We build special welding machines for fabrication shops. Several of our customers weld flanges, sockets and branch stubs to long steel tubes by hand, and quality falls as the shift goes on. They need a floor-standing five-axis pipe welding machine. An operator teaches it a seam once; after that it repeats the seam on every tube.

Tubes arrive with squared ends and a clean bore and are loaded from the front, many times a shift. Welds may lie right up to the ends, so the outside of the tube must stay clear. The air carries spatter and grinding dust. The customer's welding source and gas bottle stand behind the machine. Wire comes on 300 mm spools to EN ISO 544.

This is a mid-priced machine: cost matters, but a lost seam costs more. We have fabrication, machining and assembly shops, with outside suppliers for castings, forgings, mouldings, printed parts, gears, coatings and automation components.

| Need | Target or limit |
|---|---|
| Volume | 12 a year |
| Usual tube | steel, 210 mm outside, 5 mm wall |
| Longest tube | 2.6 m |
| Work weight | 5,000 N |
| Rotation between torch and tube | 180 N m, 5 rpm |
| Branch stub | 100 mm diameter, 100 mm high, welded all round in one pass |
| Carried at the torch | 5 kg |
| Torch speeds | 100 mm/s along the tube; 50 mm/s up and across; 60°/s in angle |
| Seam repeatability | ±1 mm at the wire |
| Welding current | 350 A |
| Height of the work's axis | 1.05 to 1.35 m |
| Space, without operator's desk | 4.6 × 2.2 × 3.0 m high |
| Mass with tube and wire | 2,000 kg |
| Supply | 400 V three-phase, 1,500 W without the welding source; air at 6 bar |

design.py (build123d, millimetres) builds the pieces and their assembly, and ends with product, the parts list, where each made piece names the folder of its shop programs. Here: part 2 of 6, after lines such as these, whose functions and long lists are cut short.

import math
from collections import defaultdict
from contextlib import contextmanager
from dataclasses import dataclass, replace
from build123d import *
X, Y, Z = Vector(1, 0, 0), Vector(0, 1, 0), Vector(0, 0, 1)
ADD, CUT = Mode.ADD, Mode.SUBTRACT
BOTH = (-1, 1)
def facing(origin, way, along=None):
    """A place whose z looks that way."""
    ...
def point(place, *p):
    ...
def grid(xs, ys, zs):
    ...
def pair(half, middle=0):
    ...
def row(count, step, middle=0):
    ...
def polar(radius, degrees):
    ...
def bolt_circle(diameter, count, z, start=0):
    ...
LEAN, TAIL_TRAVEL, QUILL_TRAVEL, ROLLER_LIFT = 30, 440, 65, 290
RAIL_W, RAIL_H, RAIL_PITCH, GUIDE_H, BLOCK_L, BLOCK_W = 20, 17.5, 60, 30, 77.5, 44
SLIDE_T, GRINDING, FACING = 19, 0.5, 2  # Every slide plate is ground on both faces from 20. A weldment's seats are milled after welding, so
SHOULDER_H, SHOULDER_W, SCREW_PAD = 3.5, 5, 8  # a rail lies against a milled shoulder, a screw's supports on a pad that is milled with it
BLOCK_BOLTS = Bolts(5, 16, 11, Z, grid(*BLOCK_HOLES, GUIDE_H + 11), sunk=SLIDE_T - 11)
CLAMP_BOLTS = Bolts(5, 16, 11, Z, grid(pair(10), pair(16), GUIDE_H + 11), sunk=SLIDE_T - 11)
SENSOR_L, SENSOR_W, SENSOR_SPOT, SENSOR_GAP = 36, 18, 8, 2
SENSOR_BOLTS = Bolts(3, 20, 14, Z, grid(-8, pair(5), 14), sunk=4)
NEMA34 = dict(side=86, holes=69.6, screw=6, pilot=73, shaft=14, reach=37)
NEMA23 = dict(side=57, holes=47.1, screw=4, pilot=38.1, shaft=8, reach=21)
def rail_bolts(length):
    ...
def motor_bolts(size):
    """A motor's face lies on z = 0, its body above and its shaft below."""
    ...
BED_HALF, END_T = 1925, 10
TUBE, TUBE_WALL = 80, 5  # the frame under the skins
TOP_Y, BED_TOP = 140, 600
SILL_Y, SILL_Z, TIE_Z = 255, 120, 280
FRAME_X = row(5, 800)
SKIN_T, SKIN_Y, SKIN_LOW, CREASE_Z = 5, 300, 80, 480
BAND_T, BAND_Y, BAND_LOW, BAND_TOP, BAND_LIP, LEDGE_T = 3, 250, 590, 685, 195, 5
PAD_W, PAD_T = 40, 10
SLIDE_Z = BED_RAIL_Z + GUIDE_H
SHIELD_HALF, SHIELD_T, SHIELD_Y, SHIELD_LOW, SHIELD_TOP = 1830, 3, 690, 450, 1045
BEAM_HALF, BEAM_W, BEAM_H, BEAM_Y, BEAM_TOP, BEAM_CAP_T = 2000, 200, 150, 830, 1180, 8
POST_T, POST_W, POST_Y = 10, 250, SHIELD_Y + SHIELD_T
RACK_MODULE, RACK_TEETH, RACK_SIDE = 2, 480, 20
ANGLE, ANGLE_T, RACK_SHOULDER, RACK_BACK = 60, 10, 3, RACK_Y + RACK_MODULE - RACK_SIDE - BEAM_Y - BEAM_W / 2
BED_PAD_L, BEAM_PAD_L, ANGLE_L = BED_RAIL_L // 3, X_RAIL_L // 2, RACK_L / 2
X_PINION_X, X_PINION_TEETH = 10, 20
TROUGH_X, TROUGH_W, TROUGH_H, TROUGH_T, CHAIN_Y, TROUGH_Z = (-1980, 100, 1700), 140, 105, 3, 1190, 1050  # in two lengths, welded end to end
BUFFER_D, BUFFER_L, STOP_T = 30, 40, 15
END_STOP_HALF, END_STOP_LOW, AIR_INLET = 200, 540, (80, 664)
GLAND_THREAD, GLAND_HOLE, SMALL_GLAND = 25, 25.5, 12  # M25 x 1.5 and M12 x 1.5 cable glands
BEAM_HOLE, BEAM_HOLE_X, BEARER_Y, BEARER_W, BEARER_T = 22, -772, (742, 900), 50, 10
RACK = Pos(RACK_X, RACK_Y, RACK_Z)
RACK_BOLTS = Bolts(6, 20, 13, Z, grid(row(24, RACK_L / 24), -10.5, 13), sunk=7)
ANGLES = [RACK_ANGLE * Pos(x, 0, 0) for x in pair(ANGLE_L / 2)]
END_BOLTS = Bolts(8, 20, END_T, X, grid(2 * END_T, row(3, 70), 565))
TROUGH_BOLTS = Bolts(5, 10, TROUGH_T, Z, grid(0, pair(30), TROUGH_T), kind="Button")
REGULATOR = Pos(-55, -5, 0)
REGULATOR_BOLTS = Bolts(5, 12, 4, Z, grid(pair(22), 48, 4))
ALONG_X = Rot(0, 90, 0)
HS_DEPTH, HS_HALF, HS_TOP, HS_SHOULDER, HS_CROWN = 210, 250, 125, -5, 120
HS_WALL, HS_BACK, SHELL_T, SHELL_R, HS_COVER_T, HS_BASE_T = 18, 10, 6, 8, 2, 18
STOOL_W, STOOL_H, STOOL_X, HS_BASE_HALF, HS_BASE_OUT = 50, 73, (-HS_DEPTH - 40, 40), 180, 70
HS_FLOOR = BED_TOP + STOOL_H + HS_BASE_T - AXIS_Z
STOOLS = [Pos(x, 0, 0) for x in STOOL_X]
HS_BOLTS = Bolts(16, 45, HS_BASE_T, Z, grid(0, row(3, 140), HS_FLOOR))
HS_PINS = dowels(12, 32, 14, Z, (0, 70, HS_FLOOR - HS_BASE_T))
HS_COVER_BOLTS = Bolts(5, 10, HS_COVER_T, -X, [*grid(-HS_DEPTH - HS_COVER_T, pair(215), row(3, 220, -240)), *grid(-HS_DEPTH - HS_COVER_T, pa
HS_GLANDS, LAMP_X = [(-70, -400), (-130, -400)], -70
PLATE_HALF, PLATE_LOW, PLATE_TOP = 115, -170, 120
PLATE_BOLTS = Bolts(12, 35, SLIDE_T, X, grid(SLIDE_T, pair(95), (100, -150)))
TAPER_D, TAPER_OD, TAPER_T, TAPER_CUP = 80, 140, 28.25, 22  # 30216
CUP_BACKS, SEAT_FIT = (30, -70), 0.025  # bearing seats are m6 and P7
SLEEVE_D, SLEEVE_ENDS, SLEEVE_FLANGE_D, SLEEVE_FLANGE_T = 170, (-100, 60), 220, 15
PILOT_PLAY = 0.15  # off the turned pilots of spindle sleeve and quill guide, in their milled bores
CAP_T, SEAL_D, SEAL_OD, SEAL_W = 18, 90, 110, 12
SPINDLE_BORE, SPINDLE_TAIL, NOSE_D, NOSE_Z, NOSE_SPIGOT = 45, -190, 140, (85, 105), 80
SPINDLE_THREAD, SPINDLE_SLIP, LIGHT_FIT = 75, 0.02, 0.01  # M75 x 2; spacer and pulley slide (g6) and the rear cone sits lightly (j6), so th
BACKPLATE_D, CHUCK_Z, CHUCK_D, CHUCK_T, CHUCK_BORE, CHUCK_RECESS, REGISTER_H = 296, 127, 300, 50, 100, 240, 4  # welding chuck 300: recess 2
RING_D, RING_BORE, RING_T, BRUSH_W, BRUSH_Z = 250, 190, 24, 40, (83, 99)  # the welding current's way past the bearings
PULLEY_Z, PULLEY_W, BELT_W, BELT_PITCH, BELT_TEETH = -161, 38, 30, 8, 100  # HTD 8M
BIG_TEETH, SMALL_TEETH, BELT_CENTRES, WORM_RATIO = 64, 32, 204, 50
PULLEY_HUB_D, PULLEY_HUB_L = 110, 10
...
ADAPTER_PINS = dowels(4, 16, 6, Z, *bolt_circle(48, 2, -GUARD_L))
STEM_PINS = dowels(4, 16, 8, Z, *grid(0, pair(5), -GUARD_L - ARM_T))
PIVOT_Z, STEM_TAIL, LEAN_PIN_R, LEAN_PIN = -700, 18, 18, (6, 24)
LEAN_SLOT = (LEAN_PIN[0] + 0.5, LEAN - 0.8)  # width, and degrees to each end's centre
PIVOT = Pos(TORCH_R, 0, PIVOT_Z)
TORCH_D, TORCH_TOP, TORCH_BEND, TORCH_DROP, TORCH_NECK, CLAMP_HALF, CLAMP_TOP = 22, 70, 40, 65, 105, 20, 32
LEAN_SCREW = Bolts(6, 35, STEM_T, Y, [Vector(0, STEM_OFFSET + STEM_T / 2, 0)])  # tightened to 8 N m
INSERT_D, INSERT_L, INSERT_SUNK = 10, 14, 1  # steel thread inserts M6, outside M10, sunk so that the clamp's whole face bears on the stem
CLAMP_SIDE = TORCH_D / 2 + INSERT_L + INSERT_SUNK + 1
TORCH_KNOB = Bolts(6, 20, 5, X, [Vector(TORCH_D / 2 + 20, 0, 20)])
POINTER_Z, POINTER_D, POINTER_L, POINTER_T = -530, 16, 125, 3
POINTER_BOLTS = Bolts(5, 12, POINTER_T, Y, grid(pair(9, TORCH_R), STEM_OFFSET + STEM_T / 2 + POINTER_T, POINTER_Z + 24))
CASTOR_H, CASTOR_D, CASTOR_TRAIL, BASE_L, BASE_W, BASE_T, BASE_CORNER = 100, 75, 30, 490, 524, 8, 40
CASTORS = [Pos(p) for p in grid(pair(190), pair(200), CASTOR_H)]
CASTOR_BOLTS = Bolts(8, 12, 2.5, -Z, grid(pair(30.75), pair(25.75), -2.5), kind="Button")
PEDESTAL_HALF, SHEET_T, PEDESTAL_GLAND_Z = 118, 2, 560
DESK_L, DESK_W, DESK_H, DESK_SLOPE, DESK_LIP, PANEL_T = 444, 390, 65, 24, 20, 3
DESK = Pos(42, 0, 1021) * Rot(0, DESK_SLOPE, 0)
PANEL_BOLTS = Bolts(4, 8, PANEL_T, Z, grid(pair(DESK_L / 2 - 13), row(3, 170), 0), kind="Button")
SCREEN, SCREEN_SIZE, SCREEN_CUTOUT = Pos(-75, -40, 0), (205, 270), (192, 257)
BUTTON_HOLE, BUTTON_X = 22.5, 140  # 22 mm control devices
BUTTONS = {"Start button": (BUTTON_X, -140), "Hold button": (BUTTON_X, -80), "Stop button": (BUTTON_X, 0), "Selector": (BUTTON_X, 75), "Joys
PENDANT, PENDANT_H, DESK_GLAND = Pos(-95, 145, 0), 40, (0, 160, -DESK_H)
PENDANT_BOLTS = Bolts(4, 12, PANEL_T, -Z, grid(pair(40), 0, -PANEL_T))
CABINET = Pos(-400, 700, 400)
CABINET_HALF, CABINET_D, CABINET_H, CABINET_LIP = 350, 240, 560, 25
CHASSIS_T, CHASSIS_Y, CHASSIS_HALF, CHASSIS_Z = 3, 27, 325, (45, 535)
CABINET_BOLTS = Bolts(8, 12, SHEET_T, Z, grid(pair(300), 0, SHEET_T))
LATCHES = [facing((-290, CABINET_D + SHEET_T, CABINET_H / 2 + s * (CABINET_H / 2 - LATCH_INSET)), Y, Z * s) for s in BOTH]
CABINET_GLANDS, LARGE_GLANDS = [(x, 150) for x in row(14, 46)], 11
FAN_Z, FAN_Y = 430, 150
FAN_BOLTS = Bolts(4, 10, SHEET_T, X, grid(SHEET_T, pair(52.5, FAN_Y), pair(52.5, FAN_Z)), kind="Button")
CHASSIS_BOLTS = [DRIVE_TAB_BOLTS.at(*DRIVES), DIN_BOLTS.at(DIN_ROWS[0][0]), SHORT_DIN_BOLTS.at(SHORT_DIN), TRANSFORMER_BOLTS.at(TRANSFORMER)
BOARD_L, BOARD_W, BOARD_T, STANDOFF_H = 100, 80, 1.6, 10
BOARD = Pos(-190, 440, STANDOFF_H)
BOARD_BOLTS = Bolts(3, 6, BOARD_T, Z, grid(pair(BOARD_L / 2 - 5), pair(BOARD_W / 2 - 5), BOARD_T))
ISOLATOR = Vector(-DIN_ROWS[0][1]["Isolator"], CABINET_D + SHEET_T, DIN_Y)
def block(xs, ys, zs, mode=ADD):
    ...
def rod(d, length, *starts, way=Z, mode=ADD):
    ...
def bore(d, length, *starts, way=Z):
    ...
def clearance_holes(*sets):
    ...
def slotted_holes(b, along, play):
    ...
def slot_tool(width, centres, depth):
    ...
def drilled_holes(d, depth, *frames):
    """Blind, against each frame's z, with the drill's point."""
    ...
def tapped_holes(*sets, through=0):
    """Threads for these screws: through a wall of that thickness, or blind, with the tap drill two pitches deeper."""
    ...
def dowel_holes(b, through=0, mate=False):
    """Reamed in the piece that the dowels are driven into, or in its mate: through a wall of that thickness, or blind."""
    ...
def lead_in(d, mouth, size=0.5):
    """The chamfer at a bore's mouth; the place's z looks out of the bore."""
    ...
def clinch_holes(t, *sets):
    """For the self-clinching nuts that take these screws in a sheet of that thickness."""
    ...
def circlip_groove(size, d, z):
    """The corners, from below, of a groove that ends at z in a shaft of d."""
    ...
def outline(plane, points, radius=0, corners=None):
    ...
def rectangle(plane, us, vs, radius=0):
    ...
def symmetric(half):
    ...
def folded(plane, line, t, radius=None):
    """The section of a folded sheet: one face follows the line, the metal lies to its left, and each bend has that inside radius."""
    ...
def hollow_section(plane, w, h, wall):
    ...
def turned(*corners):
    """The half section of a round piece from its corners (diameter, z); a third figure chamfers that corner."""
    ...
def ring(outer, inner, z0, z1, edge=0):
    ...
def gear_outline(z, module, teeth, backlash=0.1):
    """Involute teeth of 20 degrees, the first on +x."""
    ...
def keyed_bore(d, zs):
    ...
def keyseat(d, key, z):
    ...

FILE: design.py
def make_end_plate():
    notch = END_STOP_HALF - 12
    with BuildPart() as plate:
        extrude(outline(Plane.YZ, symmetric([(SKIN_Y, SKIN_LOW), (SKIN_Y, CREASE_Z), (BAND_Y, BAND_LOW), (BAND_Y, BAND_TOP), (notch, BAND_TOP), (notch, BED_TOP + 5)]), 5), amount=END_T)
        tapped_holes(END_BOLTS, through=END_T)
    return plate.part


def make_end_stop():
    with BuildPart() as plate:
        extrude(rectangle(Plane.YZ.offset(END_T), pair(END_STOP_HALF), (END_STOP_LOW, BAND_TOP), 5), amount=END_T)
        clearance_holes(END_BOLTS)
        bore(8, END_T, (END_T, 0, SLIDE_Z + SLIDE_T / 2), way=X)
        bore(GLAND_HOLE, END_T, (END_T, *AIR_INLET), way=X)
    return plate.part


def make_bed_skin():
    with BuildPart() as skin:
        extrude(folded(Plane.YZ, [(1 - BAND_Y, BAND_LOW - LEDGE_T), (-SKIN_Y, CREASE_Z), (-SKIN_Y, SKIN_LOW)], SKIN_T), amount=BED_HALF, both=True)
    return skin.part


def make_ledge():
    with BuildPart() as ledge:  # carries the band
        block(pair(BED_HALF), (-BAND_Y, -TOP_Y - TUBE / 2), (BAND_LOW - LEDGE_T, BAND_LOW))
    return ledge.part


def make_band():
    with BuildPart() as band:
        extrude(folded(Plane.YZ, [(-BAND_LIP, BAND_TOP), (-BAND_Y, BAND_TOP), (-BAND_Y, BAND_LOW)], BAND_T), amount=BED_HALF, both=True)
    return band.part


def rail_pad(length, width, height, through):
    """The rail's seat lies at z = 0, with its shoulder toward +y."""
    edge = max(width / 2, RAIL_W / 2 + SHOULDER_W)
    with BuildPart() as pad:
        block(pair(length / 2), (edge - width, edge), (-height, SHOULDER_H))
        block(pair(length / 2), (edge - width, RAIL_W / 2), (0, SHOULDER_H), CUT)
        tapped_holes(rail_bolts(length), through=through)
    return pad.part


def make_bed_pad():
    return rail_pad(BED_PAD_L, PAD_W, PAD_T, PAD_T)


def make_beam_pad():
    return rail_pad(BEAM_PAD_L, PAD_W, PAD_T, PAD_T)


def make_post():
    low, top, rear, arm = SILL_Z + TUBE / 2, BEAM_TOP - BEAM_H, POST_Y + POST_W, CHAIN_Y + TROUGH_W / 2
    with BuildPart() as post:
        profile = [(POST_Y, low), (rear, low), (rear, top - 130), (arm, TROUGH_Z - 18), (arm, TROUGH_Z), (rear + 20, TROUGH_Z), (rear, top), (POST_Y, top)]
        extrude(outline(Plane.YZ, [(y - POST_Y, z - low) for y, z in profile]), amount=POST_T / 2, both=True)
        extrude(rectangle(Plane.YZ, pair(60, POST_W / 2), (120, 720), 50), amount=POST_T, both=True, mode=CUT)
        tapped_holes(TROUGH_BOLTS.at(Pos(0, CHAIN_Y - POST_Y, TROUGH_Z - low)))
    return post.part


def make_shield():
    with BuildPart() as shield:
        extrude(folded(Plane.YZ, [(BEAM_Y - BEAM_W / 2 - SHIELD_Y, 0), (0, 0), (0, SHIELD_LOW - SHIELD_TOP)], SHIELD_T), amount=SHIELD_HALF, both=True)
    return shield.part


def make_beam():
    with BuildPart() as beam:
        extrude(hollow_section(Plane.YZ.shift_origin((0, 0, -BEAM_H / 2)), BEAM_W, BEAM_H, TUBE_WALL), amount=BEAM_HALF, both=True)
        tapped_holes(SENSOR_BOLTS.at(*X_SENSORS), through=TUBE_WALL)
        bore(BEAM_HOLE, BEAM_H, (BEAM_HOLE_X, 0, 0), way=-Z)  # way for the sensor cable
    return beam.part


def make_beam_cap():
    with BuildPart() as cap:
        extrude(rectangle(Plane.XY, pair(BEAM_W / 2), pair(BEAM_H / 2), 2 * TUBE_WALL), amount=-BEAM_CAP_T)
        tapped_holes(REGULATOR_BOLTS.at(REGULATOR), through=BEAM_CAP_T)
    return cap.part


def make_rack_angle():
    with BuildPart() as angle:
        extrude(outline(Plane.YZ, [(0, 0), (ANGLE, 0), (ANGLE, ANGLE_T), (ANGLE_T, ANGLE_T), (ANGLE_T, ANGLE), (0, ANGLE)]), amount=ANGLE_L / 2, both=True)
        block(pair(ANGLE_L / 2), (0, RACK_SHOULDER), (RACK_BACK, ANGLE), CUT)  # the rack's seat
        tapped_holes(replace(RACK_BOLTS, seats=RACK_BOLTS.seats[:12]).at(RACK).within(ANGLES[0]), through=ANGLE_T - RACK_SHOULDER)
    return angle.part


def make_travel_stop():
    with BuildPart() as stop:
        block((BEAM_TOP - X_STOPS[0].position.Z, 20), pair(25), (-STOP_T, 0))
        bore(8, STOP_T, way=-Z)
    return stop.part


def trough_length(x0, x1):
    with BuildPart() as trough:
        extrude(folded(Plane.YZ.offset(x0), symmetric([(-TROUGH_W / 2, TROUGH_H), (-TROUGH_W / 2, 0)]), TROUGH_T), amount=x1 - x0, dir=X)
        clearance_holes(TROUGH_BOLTS.at(*[Pos(x, 0, 0) for x in FRAME_X if x0 < x < x1]))
    return trough.part


def make_trough():
    with BuildPart() as trough:
        add(trough_length(*TROUGH_X[:2]))
        extrude(rectangle(Plane.XY, *TROUGH_HOLE, 20), amount=TROUGH_T, mode=CUT)
        clearance_holes(*[X_CHAIN_BOLTS.at(anchor) for anchor in X_ANCHORS])
    return trough.part


def make_trough_extension():
    return trough_length(*TROUGH_X[1:])


def make_glide_rail():
    start, ramp = TROUGH_X[0] + 10, GLIDE_T * math.tan(math.radians(GLIDE_BEVEL))
    with BuildPart() as rail:  # the links ride up its bevelled end
        extrude(outline(Plane.XZ, [(start, 0), (GLIDE_END, 0), (GLIDE_END - ramp, GLIDE_T), (start, GLIDE_T)]), amount=GLIDE_W / 2, both=True)
    return rail.part


def make_bearer():
    with BuildPart() as bearer:
        block(pair((FRAME_X[1] - FRAME_X[0] - POST_T) / 2), pair(BEARER_W / 2), (-BEARER_T, 0))
        bore(CABINET_BOLTS.d, BEARER_T, *grid(pair(CABINET_BOLTS.seats[-1].X), 0, 0), way=-Z)
    return bearer.part


def make_stool():
    with BuildPart() as stool:
        block(pair(STOOL_W / 2), pair(HS_BASE_HALF - 10), pair(STOOL_H / 2, HS_FLOOR - HS_BASE_T - STOOL_H / 2))
        tapped_holes(HS_BOLTS)
        dowel_holes(HS_PINS)
    return stool.part


# ================================================================ headstock
def stock_line(floor, half, shoulder, crown, top):
    """The outside of a headstock or tailstock, seen along the spindle."""
    return symmetric([(half, floor), (half, shoulder), (crown, top)])


HS_LINE = stock_line(HS_FLOOR, HS_HALF, HS_SHOULDER, HS_CROWN, HS_TOP)
TS_LINE = stock_line(TS_FLOOR, TS_HALF, TS_SHOULDER, TS_CROWN, TS_TOP)


def stock_wall(line, x):
    return outline(Plane.YZ.offset(x), line, SHELL_R + SHELL_T, (1, 2, 3, 4))


def make_headstock_base():
    with BuildPart() as base:
        extrude(rectangle(Plane.XY.offset(HS_FLOOR), (-HS_DEPTH - HS_BASE_OUT, HS_BASE_OUT), pair(HS_BASE_HALF), 12), amount=-HS_BASE_T)
        extrude(rectangle(Plane.XY.offset(HS_FLOOR), (45 - HS_DEPTH, -55), pair(120), 30), amount=-HS_BASE_T, mode=CUT)
        clearance_holes(HS_BOLTS.at(*STOOLS))
        dowel_holes(HS_PINS.at(*STOOLS), HS_BASE_T, mate=True)
    return base.part


def make_headstock_wall():
    with BuildPart() as wall:
        extrude(stock_wall(HS_LINE, 0), amount=-HS_WALL)
        bore(SLEEVE_D, HS_WALL, way=-X)  # the sleeve's pilot
        lead_in(SLEEVE_D, ALONG_X, 1)
        tapped_holes(PLATE_BOLTS, CLIP_BOLTS.at(*CLIPS), through=HS_WALL)
        tapped_holes(DRIVE_BOLTS)
    return wall.part


def make_headstock_frame():
    with BuildPart() as frame:
        extrude(stock_wall(HS_LINE, -HS_DEPTH), amount=HS_BACK)
        extrude(outline(Plane.YZ.offset(-HS_DEPTH), stock_line(HS_FLOOR + 30, HS_HALF - 55, HS_SHOULDER - 15, HS_CROWN - 45, HS_TOP - 28), 15), amount=HS_BACK, mode=CUT)
        tapped_holes(HS_COVER_BOLTS, through=HS_BACK)
    return frame.part


def make_headstock_shell():
    with BuildPart() as shell:
        extrude(folded(Plane.YZ.offset(HS_BACK - HS_DEPTH), HS_LINE, SHELL_T, SHELL_R), amount=HS_DEPTH - HS_BACK - HS_WALL, dir=X)
        bore(GLAND_HOLE, SHELL_T, (LAMP_X, 0, HS_TOP), way=-Z)
        bore(GLAND_HOLE, SHELL_T, *[(x, HS_HALF, z) for x, z in HS_GLANDS], way=-Y)
    return shell.part


def make_headstock_cover():
    with BuildPart() as cover:
        extrude(outline(Plane.YZ.offset(-HS_DEPTH), stock_line(HS_FLOOR + 10, HS_HALF - 12, HS_SHOULDER - 2, HS_CROWN - 4, HS_TOP - 7), 8), amount=-HS_COVER_T)
        with Locations(*[facing((-HS_DEPTH, 50, z), X, Y) for z in row(7, 20, -380)]):  # the motor's vents
            add(slot_tool(6, 140, HS_COVER_T), mode=CUT)
        clearance_holes(HS_COVER_BOLTS)
        clinch_holes(HS_COVER_T, A_SENSOR_BOLTS)
    return cover.part


def make_spindle_plate():
    with BuildPart() as plate:
        extrude(rectangle(Plane.YZ, pair(PLATE_HALF), (PLATE_LOW, PLATE_TOP), 8), amount=SLIDE_T)
        bore(SLEEVE_D, SLIDE_T, way=X)
        lead_in(SLEEVE_D, ALONG_X * Pos(0, 0, SLIDE_T), 1)
        clearance_holes(PLATE_BOLTS)
        tapped_holes(SLEEVE_BOLTS.at(ALONG_X), BRUSH_BOLTS.at(*BRUSHES).at(ALONG_X), through=SLIDE_T)
    return plate.part


def make_spindle_sleeve():
    (z0, z1), d, flange, seat = SLEEVE_ENDS, SLEEVE_D - PILOT_PLAY, SLIDE_T + SLEEVE_FLANGE_T, TAPER_OD - SEAT_FIT
    with BuildPart() as sleeve:
        revolve(turned((seat, z0, 1), (d, z0, 1), (d, SLIDE_T), (SLEEVE_FLANGE_D, SLIDE_T, 1), (SLEEVE_FLANGE_D, flange, 1), (SLEEVE_D, flange), (SLEEVE_D, z1, 1), (seat, z1, 1),
                       (seat, CUP_BACKS[0]), (TAPER_OD - 12, CUP_BACKS[0]), (TAPER_OD - 12, CUP_BACKS[1]), (seat, CUP_BACKS[1])), Axis.Z)
        clearance_holes(SLEEVE_BOLTS)
        tapped_holes(CAP_BOLTS.at(CAPS[0]), CAP_BOLTS.at(CAPS[1]))
    return sleeve.part


def make_bearing_cap():
    with BuildPart() as cap:
        revolve(turned((126, -4), (TAPER_OD - 0.15, -4, 0.5), (TAPER_OD - 0.15, 0), (SLEEVE_D, 0, 0.5), (SLEEVE_D, CAP_T, 1), (SEAL_D + 6, CAP_T, 0.5), (SEAL_D + 6, SEAL_W), (SEAL_OD, SEAL_W), (SEAL_OD, 0, 1), (126, 0)), Axis.Z)
        clearance_holes(CAP_BOLTS)
    return cap.part


def make_spindle():
    shoulder, tip, spigot, seat, slip = CUP_BACKS[0] + TAPER_T, NOSE_Z[1] + 8, NOSE_SPIGOT - 0.1, TAPER_D + SEAT_FIT, TAPER_D - SPINDLE_SLIP
    step, light, rear = PULLEY_Z - PULLEY_HUB_L + 2, TAPER_D + LIGHT_FIT, (CUP_BACKS[1] - TAPER_T, CUP_BACKS[1])
    with BuildPart() as spindle:
        revolve(turned((SPINDLE_BORE, SPINDLE_TAIL), (SPINDLE_THREAD, SPINDLE_TAIL, 1.5), (SPINDLE_THREAD, step), (slip, step, 1), (slip, rear[0]), (light, rear[0]), (light, rear[1]), (slip, rear[1]),
                       (slip, CUP_BACKS[0]), (seat, CUP_BACKS[0]), (seat, shoulder), (SEAL_D, shoulder, 1), (SEAL_D, NOSE_Z[0]), (NOSE_D, NOSE_Z[0], 1), (NOSE_D, NOSE_Z[1], 1),
                       (spigot, NOSE_Z[1]), (spigot, tip, 1), (SPINDLE_BORE, tip)), Axis.Z)
        keyseat(TAPER_D, SPINDLE_KEY, SPINDLE_KEY_Z)
        tapped_holes(BACKPLATE_BOLTS, through=NOSE_Z[1] - NOSE_Z[0])
    return spindle.part


def make_seal_spacer():
    with BuildPart() as spacer:
        revolve(ring(SEAL_D, TAPER_D + 0.05, PULLEY_Z + PULLEY_W, CUP_BACKS[1] - TAPER_T, 0.8), Axis.Z)
    return spacer.part


def make_backplate():
    z0, register = NOSE_Z[1], CHUCK_RECESS - 0.08
    with BuildPart() as plate:
        revolve(turned((NOSE_SPIGOT, z0, 1), (BACKPLATE_D, z0, 1), (BACKPLATE_D, CHUCK_Z, 1), (register, CHUCK_Z), (register, CHUCK_Z + REGISTER_H, 0.8), (NOSE_SPIGOT, CHUCK_Z + REGISTER_H, 1)), Axis.Z)
        clearance_holes(BACKPLATE_BOLTS)
        tapped_holes(CHUCK_BOLTS, through=CHUCK_Z - z0)
        tapped_holes(RING_BOLTS, through=CHUCK_Z + REGISTER_H - z0)
    return plate.part


def make_return_ring():
    with BuildPart() as slip:
        revolve(ring(RING_D, RING_BORE, NOSE_Z[1] - RING_T, NOSE_Z[1], 0.8), Axis.Z)
        clearance_holes(RING_BOLTS)
    return slip.part


def make_drive_plate():
    with BuildPart() as plate:
        extrude(rectangle(Plane.YZ.offset(-HS_WALL), (-95, 129), pair(74, -BELT_CENTRES), 10), amount=-DRIVE_PLATE_T)
        bore(50, DRIVE_PLATE_T, (-HS_WALL, 0, -BELT_CENTRES), way=-X)
        slotted_holes(DRIVE_BOLTS, Z, 10)  # to tension the belt
        clearance_holes(WORM_BOLTS.at(ALONG_X * WORM))
    return plate.part


# ================================================================ tailstock
def make_tailstock_slide():
    with BuildPart() as plate:
        extrude(rectangle(Plane.XY.offset(TS_SLIDE_TOP), TS_SLIDE_X, pair(TS_SLIDE_HALF), 10), amount=-SLIDE_T)
        extrude(rectangle(Plane.XY.offset(TS_SLIDE_TOP), pair(76, TS_DEPTH / 2), pair(95), 25), amount=-SLIDE_T, mode=CUT)
        clearance_holes(BLOCK_BOLTS.at(*TS_BLOCKS), CLAMP_BOLTS.at(*TS_CLAMPS))
        tapped_holes(TS_BOLTS.at(*[Pos(x, 0, 0) for x in TS_BOLT_X]), through=SLIDE_T)
        dowel_holes(TS_PINS, SLIDE_T)
    return plate.part


def make_tailstock_foot():
    with BuildPart() as foot:
        extrude(rectangle(Plane.XY.offset(TS_FLOOR), (-TS_FOOT_OUT, TS_DEPTH + TS_FOOT_OUT), pair(TS_SLIDE_HALF), 8), amount=-TS_WALL)
        extrude(rectangle(Plane.XY.offset(TS_FLOOR), pair(70, TS_DEPTH / 2), pair(150), 20), amount=-TS_WALL, mode=CUT)
        clearance_holes(TS_BOLTS.at(*[Pos(x, 0, 0) for x in TS_BOLT_X]))
        dowel_holes(TS_PINS, TS_WALL, mate=True)
    return foot.part


def make_tailstock_wall():
    with BuildPart() as wall:
        extrude(stock_wall(TS_LINE, 0), amount=TS_WALL)
        bore(GUIDE_D, TS_WALL, way=X)  # the guide's pilot
        lead_in(GUIDE_D, facing((0, 0, 0), -X), 1)
        bore(SWITCH_THREAD, TS_WALL, (ALONG_X * QUILL_SWITCH).position, way=X)
        tapped_holes(GUIDE_BOLTS.at(ALONG_X), VALVE_BOLTS.at(ALONG_X * VALVE), through=TS_WALL)
    return wall.part


def make_tailstock_back():
    with BuildPart() as wall:
        extrude(stock_wall(TS_LINE, TS_DEPTH), amount=-TS_WALL)
        extrude(rectangle(Plane.YZ.offset(TS_DEPTH), pair(WINDOW_W / 2), pair(WINDOW_H / 2, WINDOW_Z), WINDOW_R), amount=-TS_WALL, mode=CUT)
    return wall.part


def make_tailstock_shell():
    """One side and half of the crown; the seam between the two is welded and ground flush"""
    with BuildPart() as shell:
        extrude(folded(Plane.YZ, [*TS_LINE[:3], (0, TS_TOP)], SHELL_T, SHELL_R), amount=TS_DEPTH / 2 - TS_WALL, both=True)
    return shell.part


def make_quill_guide():
    (z0, z1), d, gland, neck, recess = GUIDE_ENDS, GUIDE_D - PILOT_PLAY, QUILL_D + 2 * CORD_DEPTH, QUILL_D + 1, PISTON_D + 2.6 * CAP_CORD
    bush, floor = z0 + BUSH_L, z1 - 0.8 * CAP_CORD
    with BuildPart() as guide:
        revolve(turned((BUSH_OD, z0, 1), (GUIDE_FLANGE_D, z0, 1), (GUIDE_FLANGE_D, 0, 0.5), (d, 0), (d, z1, 1), (recess, z1), (recess, floor), (PISTON_D, floor, 0.6), (PISTON_D, STROKE_Z[0]),
                       (neck, STROKE_Z[0]), (neck, bush + CORD_ROOM), (gland, bush + CORD_ROOM), (gland, bush), (BUSH_OD, bush)), Axis.Z)
        bore(PORT_THREAD, (GUIDE_D - PISTON_D) / 2 + 2, *[p.position for p in PORTS], way=-X)
        clearance_holes(GUIDE_BOLTS)
        tapped_holes(GUIDE_CAP_BOLTS)
    return guide.part


def make_guide_cap():
    face, d, spigot = GUIDE_ENDS[1], GUIDE_D - 0.5, PISTON_D - 0.1
    with BuildPart() as cap:  # its nose stops the piston short of the rear port's end
        revolve(turned((0, STROKE_Z[1]), (QUILL_D, STROKE_Z[1], 1), (QUILL_D, face - 4), (spigot, face - 4, 1), (spigot, face), (d, face, 0.5), (d, face + GUIDE_CAP_T, 1), (0, face + GUIDE_CAP_T)), Axis.Z)
        clearance_holes(GUIDE_CAP_BOLTS)
        dowel_holes(QUILL_PIN)
    return cap.part


def make_quill():
    tip, rear, d, fit, piston = HOLDER_Z[0] - QUILL_NOSE, HOLDER_Z[1], QUILL_D - 0.05, BALL_D - SPINDLE_SLIP, PISTON_D - 0.5
    grooves = [corner for floor, z, width in ((PISTON_D - 2 * CORD_DEPTH, PISTON_SEAL_Z, CORD_ROOM), (WEAR_RING[0], WEAR_RING_Z, WEAR_RING[1]))
               for corner in ((piston, z), (floor, z), (floor, z + width), (piston, z + width))]
    with BuildPart() as quill:  # M50 x 1.5 at the nose; the bearings' inner rings stand still, slide on (g6) and are clamped by the nut
        revolve(turned((0, tip), (BALL_D, tip, 1.2), (BALL_D, HOLDER_Z[0] + 3), (fit, HOLDER_Z[0] + 3), (fit, rear), (BALL_SHOULDER, rear, 0.5), (BALL_SHOULDER, rear + 6), (d, rear + 6, 2), (d, PISTON_Z[0]),
                       (piston, PISTON_Z[0], 3), *grooves, (piston, PISTON_Z[1], 2), (0, PISTON_Z[1])), Axis.Z)
        drilled_holes(QUILL_PIN.d + 0.5, QUILL_PIN.grip + 3, Pos(QUILL_PIN.seats[0].X, 0, PISTON_Z[1]))
    return quill.part


def bearing_spacer(length):
    with BuildPart() as spacer:
        revolve(ring(BALL_SHOULDER, BALL_D + 0.2, 0, length, 0.5), Axis.Z)
    return spacer.part


def make_quill_spacer():
    return bearing_spacer(HOLDER_Z[1] - HOLDER_Z[0] - 2 * BALL_W)


def make_holder():
    (z0, z1), hub, register, seat = HOLDER_Z, CHUCK_BORE - 2, CHUCK_RECESS - 0.08, BALL_OD - SEAT_FIT
    with BuildPart() as holder:  # within the lathe's swing
        revolve(turned((seat, z0, 1), (hub, z0, 1), (hub, -CHUCK_Z - REGISTER_H), (register, -CHUCK_Z - REGISTER_H, 0.8), (register, -CHUCK_Z), (BACKPLATE_D, -CHUCK_Z, 1), (BACKPLATE_D, z1, 3), (seat, z1, 1),
                       (seat, z1 - BALL_W), (BALL_RELIEF, z1 - BALL_W), (BALL_RELIEF, z0 + BALL_W), (seat, z0 + BALL_W)), Axis.Z)
        tapped_holes(CHUCK_BOLTS.at(TAIL_CHUCK).within(QUILL), through=z1 + CHUCK_Z)
    return holder.part


# ================================================================ cradle
def make_stand_base():
    with BuildPart() as base:
        extrude(rectangle(Plane.XY, pair(STAND_HALF), pair(STAND_WIDE), 8), amount=SLIDE_T)
        bore(JACK_THREAD + 6, SLIDE_T)
        bore(ROD_D + 0.1, SLIDE_T, *grid(0, pair(ROD_Y), 0))
        clearance_holes(BLOCK_BOLTS.at(*STAND_BLOCKS), CLAMP_BOLTS.at(STAND_CLAMP))
        tapped_holes(FLAT_BOLTS, through=SLIDE_T)
    return base.part


def make_stand_bridge():
    with BuildPart() as bridge:
        extrude(folded(Plane.YZ, symmetric([(BRIDGE_HALF, SLIDE_T), (BRIDGE_HALF, BRIDGE_TOP)]), BRIDGE_T, 10), amount=BRIDGE_L / 2, both=True)
        bore(WHEEL_HUB, BRIDGE_T, (0, 0, BRIDGE_TOP), way=-Z)
        bore(ROD_D + 0.1, BRIDGE_T, *grid(0, pair(ROD_Y), BRIDGE_TOP), way=-Z)
    return bridge.part


def make_cradle_bar():
    with BuildPart() as bar:
        extrude(hollow_section(Plane.YZ, BAR_SIDE, BAR_SIDE, BAR_WALL), amount=STAND_SPAN / 2 - BAR_INSET, both=True)
    return bar.part


def make_cradle_flat():
    with BuildPart() as flat:
        block(pair(STAND_SPAN / 2 - FLAT_INSET), pair(FLAT_W / 2), (SLIDE_T, SLIDE_T + FLAT_T))
        clearance_holes(FLAT_BOLTS.at(*STANDS).within(CRADLE))
        tapped_holes(PIN_BLOCK_BOLTS.at(*PIN_BLOCKS), through=FLAT_T)
        bore(TOMMY_D + 0.5, FLAT_T, TOMMY.position, way=-Z)  # the tommy bar stands here
    return flat.part


def make_pin_block():
    with BuildPart() as piece:
        block(pair(PIN_BLOCK_L / 2), pair(FLAT_W / 2), (0, FLAT_T))
        bore(PIN_D, FLAT_T, (PIN_X, 0, 0))
        clearance_holes(PIN_BLOCK_BOLTS)
    return piece.part


def make_handwheel():
    low, clip, hub, (z0, z1) = BRIDGE_TOP - BRIDGE_T - 7, BRIDGE_TOP - BRIDGE_T - 0.1, WHEEL_HUB - 0.15, (BRIDGE_TOP + THRUST_T, SEAT_Z - WHEEL_BOSS)
    with BuildPart() as wheel:  # groove for a DIN 471 circlip 35; the lowered seat rests on the boss alone
        revolve(turned((JACK_THREAD, low), (hub, low, 0.8), *circlip_groove(WHEEL_HUB, hub, clip), (hub, z0), (WHEEL_D, z0, 2), (WHEEL_D, z1, 2), (WHEEL_HUB, z1), (WHEEL_HUB, SEAT_Z), (JACK_THREAD, SEAT_Z)), Axis.Z)
        drilled_holes(TOMMY_D + 0.5, 22, *[facing(p, (p.X, p.Y, 0)) for p in bolt_circle(WHEEL_D, 6, (z0 + z1) / 2)])
    return wheel.part


def make_roller_seat():
    with BuildPart() as seat:
        extrude(rectangle(Plane.XY.offset(SEAT_Z), pair(SEAT_W / 2), pair(SEAT_HALF), 6), amount=SEAT_T)
        bore(JACK_THREAD, SEAT_T, (0, 0, SEAT_Z))
        clearance_holes(ROD_TOP_BOLTS)
    return seat.part


def make_roller_cheek():
    with BuildPart() as cheek:
        foot = SEAT_Z + SEAT_T - ROLLER_Z
        extrude(outline(Plane.YZ, symmetric([(SEAT_HALF - 8, foot), (SEAT_HALF - 8, 18), (ROD_Y - 16, 18), (18, -6)]), 6, range(1, 7)), amount=CHEEK_T / 2, both=True)
        bore(AXLE_D, CHEEK_T, *grid(-CHEEK_T / 2, pair(ROD_Y), 0), way=X)
    return cheek.part


def make_roller():
    with BuildPart() as roller:
        revolve(turned((ROLLER_BORE, -ROLLER_W / 2, 0.5), (ROLLER_D, -ROLLER_W / 2, 2), (ROLLER_D, ROLLER_W / 2, 2), (ROLLER_BORE, ROLLER_W / 2, 0.5)), Axis.Z)
    return roller.part


def make_roller_axle():
    d, head, clip = AXLE_D - 0.05, AXLE_D + 6, -AXLE_HALF - 0.5
    with BuildPart() as axle:  # groove for a DIN 471 circlip 16
        revolve(turned((0, clip - 4), (d, clip - 4, 0.8), *circlip_groove(AXLE_D, d, clip), (d, AXLE_HALF), (head, AXLE_HALF), (head, AXLE_HALF + 4, 0.8), (0, AXLE_HALF + 4)), Axis.Z)
    return axle.part


def make_guide_rod():
    with BuildPart() as guide:
        rod(ROD_D, ROD_L, (0, 0, -ROLLER_LIFT))
        tapped_holes(*[replace(b, seats=[Z * b.seats[0].Z]) for b in (ROD_TOP_BOLTS, ROD_END_BOLTS)])
    return guide.part


# ================================================================ carriage and column
def make_carriage_plate():
    with BuildPart() as plate:
        extrude(rectangle(Plane.XY, CARRIAGE_X, CARRIAGE_Y, 10), amount=-SLIDE_T)
        bore(56, SLIDE_T, X_DRIVE.position - Z * MOTOR_PLATE_T, way=-Z)
        clearance_holes(BLOCK_BOLTS.at(*X_BLOCKS), X_FLAG_BOLTS, TOW_ARM_BOLTS)
        tapped_holes(COLUMN_BOLTS, X_PLATE_BOLTS.at(X_DRIVE), through=SLIDE_T)
        dowel_holes(COLUMN_PINS, SLIDE_T)
    return plate.part


def make_travel_flag():
    height = PAD_T + GUIDE_H - SENSOR_W - SENSOR_GAP
    with BuildPart() as flag:
        block(pair(FLAG_L / 2, FLAG_X), pair(10), (-SLIDE_T - height, -SLIDE_T))
        tapped_holes(X_FLAG_BOLTS, through=height)
    return flag.part


def make_travel_motor_plate():
    with BuildPart() as plate:
        extrude(rectangle(Plane.XY, *map(pair, X_PLATE_SIZE), 6), amount=-MOTOR_PLATE_T)
        bore(NEMA34["pilot"], MOTOR_PLATE_T, way=-Z)
        slotted_holes(X_PLATE_BOLTS, Y, MESH_PLAY)  # to set the mesh
        clearance_holes(X_BOX_BOLTS)
    return plate.part


def pinion(module, teeth, width, shaft):
    with BuildPart() as gear:
        extrude(gear_outline(0, module, teeth), amount=width, dir=Z)
        keyed_bore(shaft, (0, width))
    return gear.part


def make_travel_pinion():
    return pinion(RACK_MODULE, X_PINION_TEETH, PINION_W, X_SHAFT)

def make_tow_arm():
    with BuildPart() as arm:
        block((X_TOW_X - TOW_HALF, TOW_ARM_END), pair(TOW_ARM_W / 2, TOW_ARM_Y), (TOW_ARM_LOW, -SLIDE_T))
        tapped_holes(TOW_ARM_BOLTS, X_BRACKET_BOLTS, through=TOW_ARM_T)
    return arm.part


def make_travel_tow_bracket():
    y, top, z = CARRIAGE_Y[1] + 16, TOW_ARM_LOW - BRACKET_T, X_TOW_BOLTS.seats[0].Z - BRACKET_T
    with BuildPart() as bracket:
        extrude(folded(Plane.YZ.offset(X_TOW_X), [(TOW_ARM_Y - TOW_ARM_W / 2, top), (y, top), (y, z), (CHAIN_Y - BEAM_Y + X_CHAIN[0] / 2, z)], BRACKET_T), amount=TOW_HALF, both=True)
        clearance_holes(X_TOW_BOLTS, X_BRACKET_BOLTS)
    return bracket.part


def make_column_foot():
    with BuildPart() as foot:
        extrude(rectangle(Plane.XY, (COLUMN_X[0] - 42, COLUMN_X[1] + 42), pair(COLUMN_HALF + 15), 10), amount=COLUMN_FOOT)
        bore(30, COLUMN_FOOT, (65, 0, 0))  # vent
        clearance_holes(COLUMN_BOLTS)
        tapped_holes(BUNDLE_BOLTS.at(*BUNDLE_CLIPS), through=COLUMN_FOOT)
        dowel_holes(COLUMN_PINS, COLUMN_FOOT, mate=True)
    return foot.part


def make_column_channel():
    (left, right), h = COLUMN_X, COLUMN_HALF
    with BuildPart() as channel:
        extrude(folded(Plane.XY.offset(COLUMN_FOOT), [(left, -h), (right, -h), (right, h), (left, h)], COLUMN_T), amount=COLUMN_TOP - COLUMN_FOOT, dir=Z)
        tapped_holes(SENSOR_BOLTS.at(*Z_SENSORS), Z_CHAIN_BOLTS, through=COLUMN_T)
    return channel.part


def make_column_web():
    with BuildPart() as web:
        block((WEB_X, WEB_X + WEB_T), pair(COLUMN_HALF - COLUMN_T), (COLUMN_FOOT, COLUMN_TOP))
    return web.part


def make_column_pad():
    return rail_pad(Z_RAIL_L, RAIL_W + SHOULDER_W, Z_PAD, 0)


def screw_pad(s):
    with BuildPart() as pad:
        block((s["height"], s["height"] + SCREW_PAD), pair(s["half"]), screw_pad_ends(s))
        tapped_holes(fixed_bolts(s), floating_bolts(s).at(floating_seat(s)), through=SCREW_PAD)
    return pad.part


def make_lift_screw_pad():
    return screw_pad(Z_SCREW)


def make_column_cap():
    x0, x1, h = WEB_X + WEB_T, COLUMN_X[1] - COLUMN_T, COLUMN_HALF - COLUMN_T
    with BuildPart() as cap:
        extrude(outline(Plane.XY.offset(COLUMN_TOP), [(x0, -h), (x1, -h), (x1, h), (x0, h)], COLUMN_T + 2, (1, 2)), amount=-TOP_T)
        tapped_holes(TOP_BOLTS, through=TOP_T)
    return cap.part


def make_column_top():
    with BuildPart() as top:
        extrude(rectangle(Plane.XY.offset(COLUMN_TOP), (NECK.position.X - NECK_D / 2, COLUMN_X[1]), pair(COLUMN_HALF), 2 * COLUMN_T), amount=TOP_T)
        bore(NECK_BORE, TOP_T, NECK.position, way=-Z)
        clearance_holes(TOP_BOLTS, NECK_BOLTS.at(NECK))
    return top.part


def make_motor_neck():
    under, pilot = NECK_H - NECK_FLANGE_T, NEMA34["pilot"] + 0.05
    with BuildPart() as neck:
        revolve(turned((NECK_BORE, 0, 0.5), (NECK_D, 0, 0.5), (NECK_D, under), (NECK_FLANGE_D, under, 2), (NECK_FLANGE_D, NECK_H, 2), (pilot, NECK_H, 0.5), (pilot, NECK_H - 4), (NECK_BORE, NECK_H - 4)), Axis.Z)
        bore(8.5, NECK_FLANGE_D / 2, *grid(13, 0, (22, 72)), way=Y)  # for the key to the coupling's two screws
        tapped_holes(NECK_BOLTS, motor_bolts(NEMA34).at(Pos(0, 0, NECK_H)))
    return neck.part


def nut_housing(s):
    x0, x1, half = s["housing"]
    with BuildPart() as housing:
        block((x0, x1), pair(half), (NUT_FLANGE - NUT_L, 0))
        bore(s["body"], NUT_L, way=-Z)
        lead_in(s["body"], Pos())
        tapped_holes(nut_bolts(s), housing_bolts(s))
    return housing.part


def make_lift_nut_housing():
    return nut_housing(Z_SCREW)


def make_ram_nut_housing():
    return nut_housing(Y_SCREW)


def make_saddle():
    (y0, y1), (z0, z1) = SADDLE_Y, SADDLE_Z
    with BuildPart() as saddle:
        extrude(outline(Plane.YZ.offset(SADDLE_X), [(y0, z0), (y1, z0), (y1, z1), (SADDLE_NOTCH[0], z1), SADDLE_NOTCH, (y0, SADDLE_NOTCH[1])], 10), amount=-SLIDE_T)
        clearance_holes(BLOCK_BOLTS.at(*Z_BLOCKS), BLOCK_BOLTS.at(*Y_BLOCKS), Z_BRACKET_BOLTS)
        clearance_holes(housing_bolts(Z_SCREW).at(Z_LINE * nut_seat(Z_SCREW)), housing_bolts(Y_SCREW).at(Y_LINE * nut_seat(Y_SCREW)))
        tapped_holes(Y_FLAG_BOLTS, through=SLIDE_T)
    return saddle.part


def make_lift_tow_bracket():
    y = Z_TOW_Y + Z_BRACKET_T
    with BuildPart() as bracket:
        extrude(folded(Plane.XY.offset(Z_FLAG_Z), [(Z_CHAIN_X + Z_CHAIN[0] / 2, y), (SADDLE_X, y), (SADDLE_X, COLUMN_HALF + 4)], Z_BRACKET_T), amount=BRACKET_H / 2, both=True)
        tapped_holes(Z_BRACKET_BOLTS, through=Z_BRACKET_T)
        clearance_holes(Z_TOW_BOLTS)
    return bracket.part


def make_ram_flag():
    x, z, face = SADDLE_X - SLIDE_T, RAM_Z - RAM_H / 2 + 4, Y_SENSOR_X + SENSOR_L / 2 + SENSOR_GAP
    with BuildPart() as flag:
        extrude(folded(Plane.XZ.offset(-Y_FLAG_Y), [(x, z - 51), (x, z), (face, z), (face, z - 26)], BRACKET_T), amount=FLAG_L / 2, both=True)
        clearance_holes(Y_FLAG_BOLTS)
    return flag.part


# ================================================================ ram
def make_ram_tube():
    with BuildPart() as tube:
        extrude(hollow_section(Plane((RAM_X, RAM_Y[0], RAM_Z), x_dir=X, z_dir=Y), RAM_W, RAM_H, TUBE_WALL), amount=RAM_Y[1] - RAM_Y[0])
        tapped_holes(SENSOR_BOLTS.at(*Y_SENSORS), FEEDER_BOLTS.at(FEEDER), through=TUBE_WALL)
    return tube.part


def make_ram_pad():
    return rail_pad(Y_RAIL_L, RAIL_W + SHOULDER_W, Y_PAD, 0)


def make_ram_screw_pad():
    return screw_pad(Y_SCREW)


def make_feeder_insulator():
    with BuildPart() as sheet:
        block((-110, RAM_W / 2), (-140, SPOOL.position.Y + SPOOL_GUARD), (-SHEET_UNDER, 0))
        bore(BUSH_HOLE, FEEDER_BOLTS.grip, *FEEDER_BOLTS.seats, way=-Z)
    return sheet.part


def make_ram_flange():
    with BuildPart() as flange:
        extrude(rectangle(Plane.XZ.offset(-RAM_Y[0]), pair(66, RAM_X), pair(110, RAM_Z), 8), amount=RAM_END_T)
        bore(DUCT, RAM_END_T, (RAM_DUCT_X, RAM_Y[0], RAM_Z), way=-Y)
        clearance_holes(HEAD_BOLTS)
    return flange.part


def make_ram_motor_plate():
    with BuildPart() as plate:
        extrude(rectangle(Plane.XZ.offset(-RAM_Y[1]), (RAM_X - RAM_W / 2, Y_MOTOR.position.X + 47), pair(RAM_H / 2, RAM_Z), 10), amount=-RAM_END_T)
        bore(NEMA34["pilot"], RAM_END_T, Y_MOTOR.position, way=-Y)
        lead_in(NEMA34["pilot"], Y_MOTOR)
        bore(DUCT, RAM_END_T, (RAM_DUCT_X, RAM_Y[1], RAM_Z), way=Y)
        tapped_holes(motor_bolts(NEMA34).at(Y_MOTOR), through=RAM_END_T)
    return plate.part


# ================================================================ head
def head_line(inset):
    h, f, c = HEAD_HALF - inset, HEAD_FRONT + inset, HEAD_CHAMFER - inset * math.tan(math.radians(22.5)) * math.sqrt(2)
    return [(-h, HEAD_REAR), (-h, f + c), (c - h, f), (h - c, f), (h, f + c), (h, HEAD_REAR)]


def make_head_back():
    with BuildPart() as plate:
        block(pair(HEAD_HALF - COVER_T), (HEAD_REAR - HEAD_T, HEAD_REAR), (-HEAD_H, -HEAD_T))
        bore(DUCT, HEAD_T, HEAD_DUCT, way=-Y)
        clearance_holes(HOUSING_BOLTS)
        dowel_holes(HOUSING_PINS, HEAD_T)
        dowel_holes(ROOF_PINS)
        tapped_holes(HEAD_BOLTS.at(CARRIAGE).within(HEAD), through=HEAD_T)
        tapped_holes(ROOF_BOLTS, *[replace(b, seats=b.seats[:-1]) for b in (COVER_BOLTS, MIRRORED_COVER_BOLTS)])
    return plate.part


def make_head_roof():
    with BuildPart() as roof:
        extrude(outline(Plane.XY, head_line(COVER_T), 6, (1, 2, 3, 4)), amount=-HEAD_T)
        bore(DUCT, HEAD_T, way=-Z)
        bore(GLAND_HOLE, HEAD_T, HEAD_GLAND, way=-Z)
        bore(NEMA23["pilot"], HEAD_T, C_DRIVE.position, way=-Z)
        clearance_holes(ROOF_BOLTS, C_BOX_BOLTS.at(C_DRIVE))
        dowel_holes(ROOF_PINS, HEAD_T, mate=True)
        tapped_holes(*[replace(b, seats=b.seats[-1:]) for b in (COVER_BOLTS, MIRRORED_COVER_BOLTS)])
    return roof.part


def make_head_cover():
    with BuildPart() as cover:
        extrude(folded(Plane.XY, head_line(0), COVER_T, 3), amount=HEAD_H, dir=-Z)
        with BuildSketch(Plane.XZ.offset(-HEAD_FRONT)):
            with Locations(*[(0, z) for z in VENT_Z]):
                for s in BOTH:
                    SlotOverall(VENT_L, VENT_W, rotation=s * VENT_ANGLE)
        extrude(amount=-COVER_T, mode=CUT)
        clearance_holes(COVER_BOLTS, MIRRORED_COVER_BOLTS)
    return cover.part


def make_swivel_housing():
    low, high = HOUSING_Z
    with BuildPart() as housing:  # one H7 bore takes both bearings
        block(pair(HOUSING_HALF), (-HOUSING_HALF, HEAD_REAR - HEAD_T), HOUSING_Z)
        bore(BALL_RELIEF, high - low, (0, 0, low))
        bore(BALL_OD, C_BEARINGS[1] - low, (0, 0, low))
        lead_in(BALL_OD, facing((0, 0, low), -Z), 1)
        tapped_holes(HOUSING_BOLTS, RETAINER_BOLTS, SENSOR_BOLTS.at(C_SENSOR))
        dowel_holes(HOUSING_PINS, mate=True)
    return housing.part


def make_bearing_retainer():
    with BuildPart() as plate:
        extrude(rectangle(Plane.XY.offset(HOUSING_Z[0]), pair(HOUSING_HALF), pair(HOUSING_HALF), 8), amount=-RETAINER_T)
        bore(BALL_RELIEF, RETAINER_T, (0, 0, HOUSING_Z[0]), way=-Z)
        clearance_holes(RETAINER_BOLTS)
    return plate.part


def make_swivel_shaft():
    (z0, z1), seat, fit = C_FLANGE_Z, C_BEARINGS[0], BALL_D + SEAT_FIT
    with BuildPart() as shaft:  # M50 x 1.5 at the top
        revolve(turned((C_BORE, z0, 1), (C_FLANGE_D, z0, 0.5), (C_FLANGE_D, z1, 0.5), (BALL_SHOULDER, z1), (BALL_SHOULDER, seat, 0.5), (fit, seat), (fit, C_BEARINGS[1]), (BALL_D, C_BEARINGS[1]),
                       (BALL_D, C_TOP, 1.2), (C_BORE, C_TOP, 1)), Axis.Z)
        keyseat(BALL_D, C_KEY, C_KEY_Z)
        tapped_holes(ARM_BOLTS, through=z1 - z0)
        dowel_holes(ARM_PINS, z1 - z0)
    return shaft.part


def make_swivel_spacer():
    return bearing_spacer(C_BEARINGS[1] - C_BEARINGS[0] - 2 * BALL_W)


def make_swivel_gear():
    low = C_BEARINGS[1] - C_GEAR_Z
    with BuildPart() as gear:
        extrude(gear_outline(0, C_MODULE, C_GEAR_TEETH), amount=C_GEAR_W, dir=Z)
        rod(C_HUB_D, -low, way=-Z)
        keyed_bore(BALL_D, (low, C_GEAR_W))
    return gear.part


def make_swivel_pinion():
    return pinion(C_MODULE, C_PINION_TEETH, C_GEAR_W + 2, C_SHAFT)


def make_swivel_arm():
    with BuildPart() as arm:
        with BuildSketch(Plane.XY.offset(C_FLANGE_Z[0])):
            SlotCenterPoint((TORCH_R / 2, STEM_OFFSET / 2), (TORCH_R, STEM_OFFSET), GUARD_D + 3)
            Circle(C_FLANGE_D / 2 + 2)
        extrude(amount=-ARM_T)
        bore(C_BORE + 2, ARM_T, (0, 0, C_FLANGE_Z[0]), way=-Z)
        clearance_holes(ARM_BOLTS, GUARD_BOLTS.at(GUARD))
        dowel_holes(ARM_PINS, ARM_T, mate=True)
        dowel_holes(GUARD_PINS.at(GUARD), ARM_T)
    return arm.part


def make_stem_adapter():
    with BuildPart() as disc:
        revolve(ring(GUARD_D, 0, -GUARD_L - ARM_T, -GUARD_L, 0.5), Axis.Z)
        clearance_holes(ADAPTER_BOLTS, STEM_BOLTS)
        dowel_holes(ADAPTER_PINS, ARM_T)
        dowel_holes(STEM_PINS, ARM_T, mate=True)
    return disc.part


def make_torch_stem():
    with BuildPart() as stem:
        block(pair(STEM_W / 2), pair(STEM_T / 2, STEM_OFFSET), (-STEM_TAIL, GUARD.position.Z - GUARD_L - ARM_T - PIVOT_Z))
        with BuildSketch(Plane.XZ.offset(-STEM_OFFSET)):  # the lean's two stops
            with BuildLine():
                half, end = LEAN_SLOT[0] / 2, LEAN_SLOT[1]
                for r in pair(half, LEAN_PIN_R):
                    ThreePointArc(*[polar(r, a) for a in (90 - end, 90, 90 + end)])
                for s in BOTH:
                    middle, out = Vector(*polar(LEAN_PIN_R, 90 + s * end)), Vector(*polar(half, 90 + s * end))
                    ThreePointArc(middle - out, middle + Z.cross(out) * s, middle + out)
            make_face()
        extrude(amount=STEM_T, both=True, mode=CUT)
        clearance_holes(LEAN_SCREW)
        tapped_holes(STEM_BOLTS.at(GUARD).within(PIVOT))
        dowel_holes(STEM_PINS.at(GUARD).within(PIVOT))
        tapped_holes(POINTER_BOLTS.within(PIVOT), through=STEM_T)
    return stem.part


def make_torch_clamp():
    face = STEM_OFFSET - STEM_T / 2
    with BuildPart() as clamp:
        block((-CLAMP_HALF, CLAMP_SIDE), (-CLAMP_HALF, face), (-STEM_TAIL, CLAMP_TOP))
        bore(TORCH_D, STEM_TAIL + CLAMP_TOP, (0, 0, -STEM_TAIL))
        bore(LEAN_PIN[0], face, (0, face, LEAN_PIN_R), way=-Y)
        bore(INSERT_D, face, way=Y)
        bore(INSERT_D, CLAMP_SIDE, Z * TORCH_KNOB.seats[0].Z, way=X)
    return clamp.part


def make_pointer_bracket():
    y, top = STEM_OFFSET + STEM_T / 2 + POINTER_T, POINTER_Z + 36
    with BuildPart() as bracket:
        extrude(folded(Plane.YZ, [(-POINTER_D, POINTER_Z), (y, POINTER_Z), (y, top)], POINTER_T), amount=POINTER_D, both=True)
        block((POINTER_D, TORCH_R + STEM_W / 2), (y - POINTER_T, y), (POINTER_Z + 12, top))
        bore(12.5, POINTER_T, (0, 0, POINTER_Z))  # for the pointer's M12 x 1
        clearance_holes(POINTER_BOLTS)
    return bracket.part


# ================================================================ console
def under_desk(x):
    middle = point(DESK, 0, 0, -DESK_H)
    return middle.Z - (x - middle.X) * math.tan(math.radians(DESK_SLOPE))


def make_console_base():
    with BuildPart() as base:
        with BuildSketch(Plane.XY.offset(CASTOR_H)) as plan:
            Rectangle(BASE_L, BASE_W)
            chamfer(plan.vertices(), BASE_CORNER)
        extrude(amount=BASE_T)
        tapped_holes(CASTOR_BOLTS.at(*CASTORS), through=BASE_T)
    return base.part


def make_pedestal():
    h, low, flat = PEDESTAL_HALF, CASTOR_H + BASE_T, PEDESTAL_HALF - 3 * SHEET_T
    with BuildPart() as pedestal:
        extrude(folded(Plane.XY.offset(low), [(-h, -h), (h, -h), (h, h)], SHEET_T), amount=under_desk(h) - low, dir=Z)
        extrude(outline(Plane.XZ.offset(h), [(-h, under_desk(h)), (flat, under_desk(h)), (flat, under_desk(flat)), (-h, under_desk(-h))]), amount=-SHEET_T)
    return pedestal.part


def make_pedestal_back():
    h, low, flat, edge = PEDESTAL_HALF, CASTOR_H + BASE_T, 3 * SHEET_T - PEDESTAL_HALF, PEDESTAL_HALF - SHEET_T
    with BuildPart() as back:
        extrude(folded(Plane.XY.offset(low), [(edge, h), (-h, h), (-h, -edge)], SHEET_T), amount=under_desk(flat) - low, dir=Z)
        extrude(outline(Plane.XZ.offset(-h), [(flat, under_desk(flat)), (edge, under_desk(flat)), (edge, under_desk(edge))]), amount=SHEET_T, mode=CUT)
        bore(GLAND_HOLE, SHEET_T, (-h, 0, PEDESTAL_GLAND_Z), way=X)
    return back.part


def make_desk_tray():
    h = DESK_L / 2
    with BuildPart() as tray:
        extrude(folded(Plane.XZ, symmetric([(h - DESK_LIP, -PANEL_T), (h, -PANEL_T), (h, -DESK_H)])[::-1], SHEET_T), amount=DESK_W / 2 - SHEET_T, both=True)
        bore(80, SHEET_T, (0, 0, -DESK_H))
        bore(GLAND_HOLE, SHEET_T, DESK_GLAND)
        clinch_holes(SHEET_T, PANEL_BOLTS)
    return tray.part


def make_desk_cheek():
    with BuildPart() as cheek:
        extrude(rectangle(Plane.XZ, pair(DESK_L / 2), (-DESK_H, -PANEL_T), 2 * SHEET_T), amount=SHEET_T / 2, both=True)
    return cheek.part


def make_desk_panel():
    with BuildPart() as panel:
        extrude(rectangle(Plane.XY, pair(DESK_L / 2 - 2), pair(DESK_W / 2), 4), amount=-PANEL_T)
        extrude(rectangle(Plane(SCREEN), *[pair(v / 2) for v in SCREEN_CUTOUT], 2), amount=-PANEL_T, mode=CUT)
        bore(BUTTON_HOLE, PANEL_T, *BUTTONS.values(), way=-Z)
        clearance_holes(PANEL_BOLTS, PENDANT_BOLTS.at(PENDANT))
    return panel.part


# ================================================================ cabinet
def make_cabinet_shell():
    d, h, lip = CABINET_D, CABINET_H, CABINET_LIP
    with BuildPart() as shell:
        extrude(folded(Plane.YZ, [(d, h - lip), (d, h), (0, h), (0, 0), (d, 0), (d, lip)], SHEET_T), amount=CABINET_HALF, both=True)
        bore(GLAND_HOLE, SHEET_T, *CABINET_GLANDS[:LARGE_GLANDS])
        bore(SMALL_GLAND + 0.5, SHEET_T, *CABINET_GLANDS[LARGE_GLANDS:])
        clearance_holes(CABINET_BOLTS.at(*[Pos(0, y - CABINET.position.Y, 0) for y in BEARER_Y]))
    return shell.part


def make_cabinet_side():
    with BuildPart() as side:
        extrude(rectangle(Plane.YZ, (0, CABINET_D), (0, CABINET_H), 2 * SHEET_T), amount=SHEET_T)
        with Locations(*[facing((SHEET_T, FAN_Y, z), X, Y) for z in row(9, 11, FAN_Z)]):
            add(slot_tool(6, 80, SHEET_T), mode=CUT)
        clearance_holes(FAN_BOLTS)
    return side.part


def make_cabinet_door():
    with BuildPart() as door:
        extrude(rectangle(Plane.XZ.offset(-CABINET_D), pair(CABINET_HALF + SHEET_T), (0, CABINET_H), 4), amount=-SHEET_T)
        bore(BUTTON_HOLE, SHEET_T, ISOLATOR, *[p.position for p in LATCHES], way=-Y)
    return door.part


def make_chassis():
    (y0, y1), back = CHASSIS_Z, SHEET_T - CHASSIS_Y
    with BuildPart() as chassis:
        extrude(folded(Plane.YZ, [(y1, back), (y1, 0), (y0, 0), (y0, back)], CHASSIS_T), amount=CHASSIS_HALF, both=True)
        clinch_holes(CHASSIS_T, *CHASSIS_BOLTS)
        tapped_holes(BOARD_BOLTS.at(BOARD * Pos(0, 0, -STANDOFF_H)), through=CHASSIS_T)
    return chassis.part
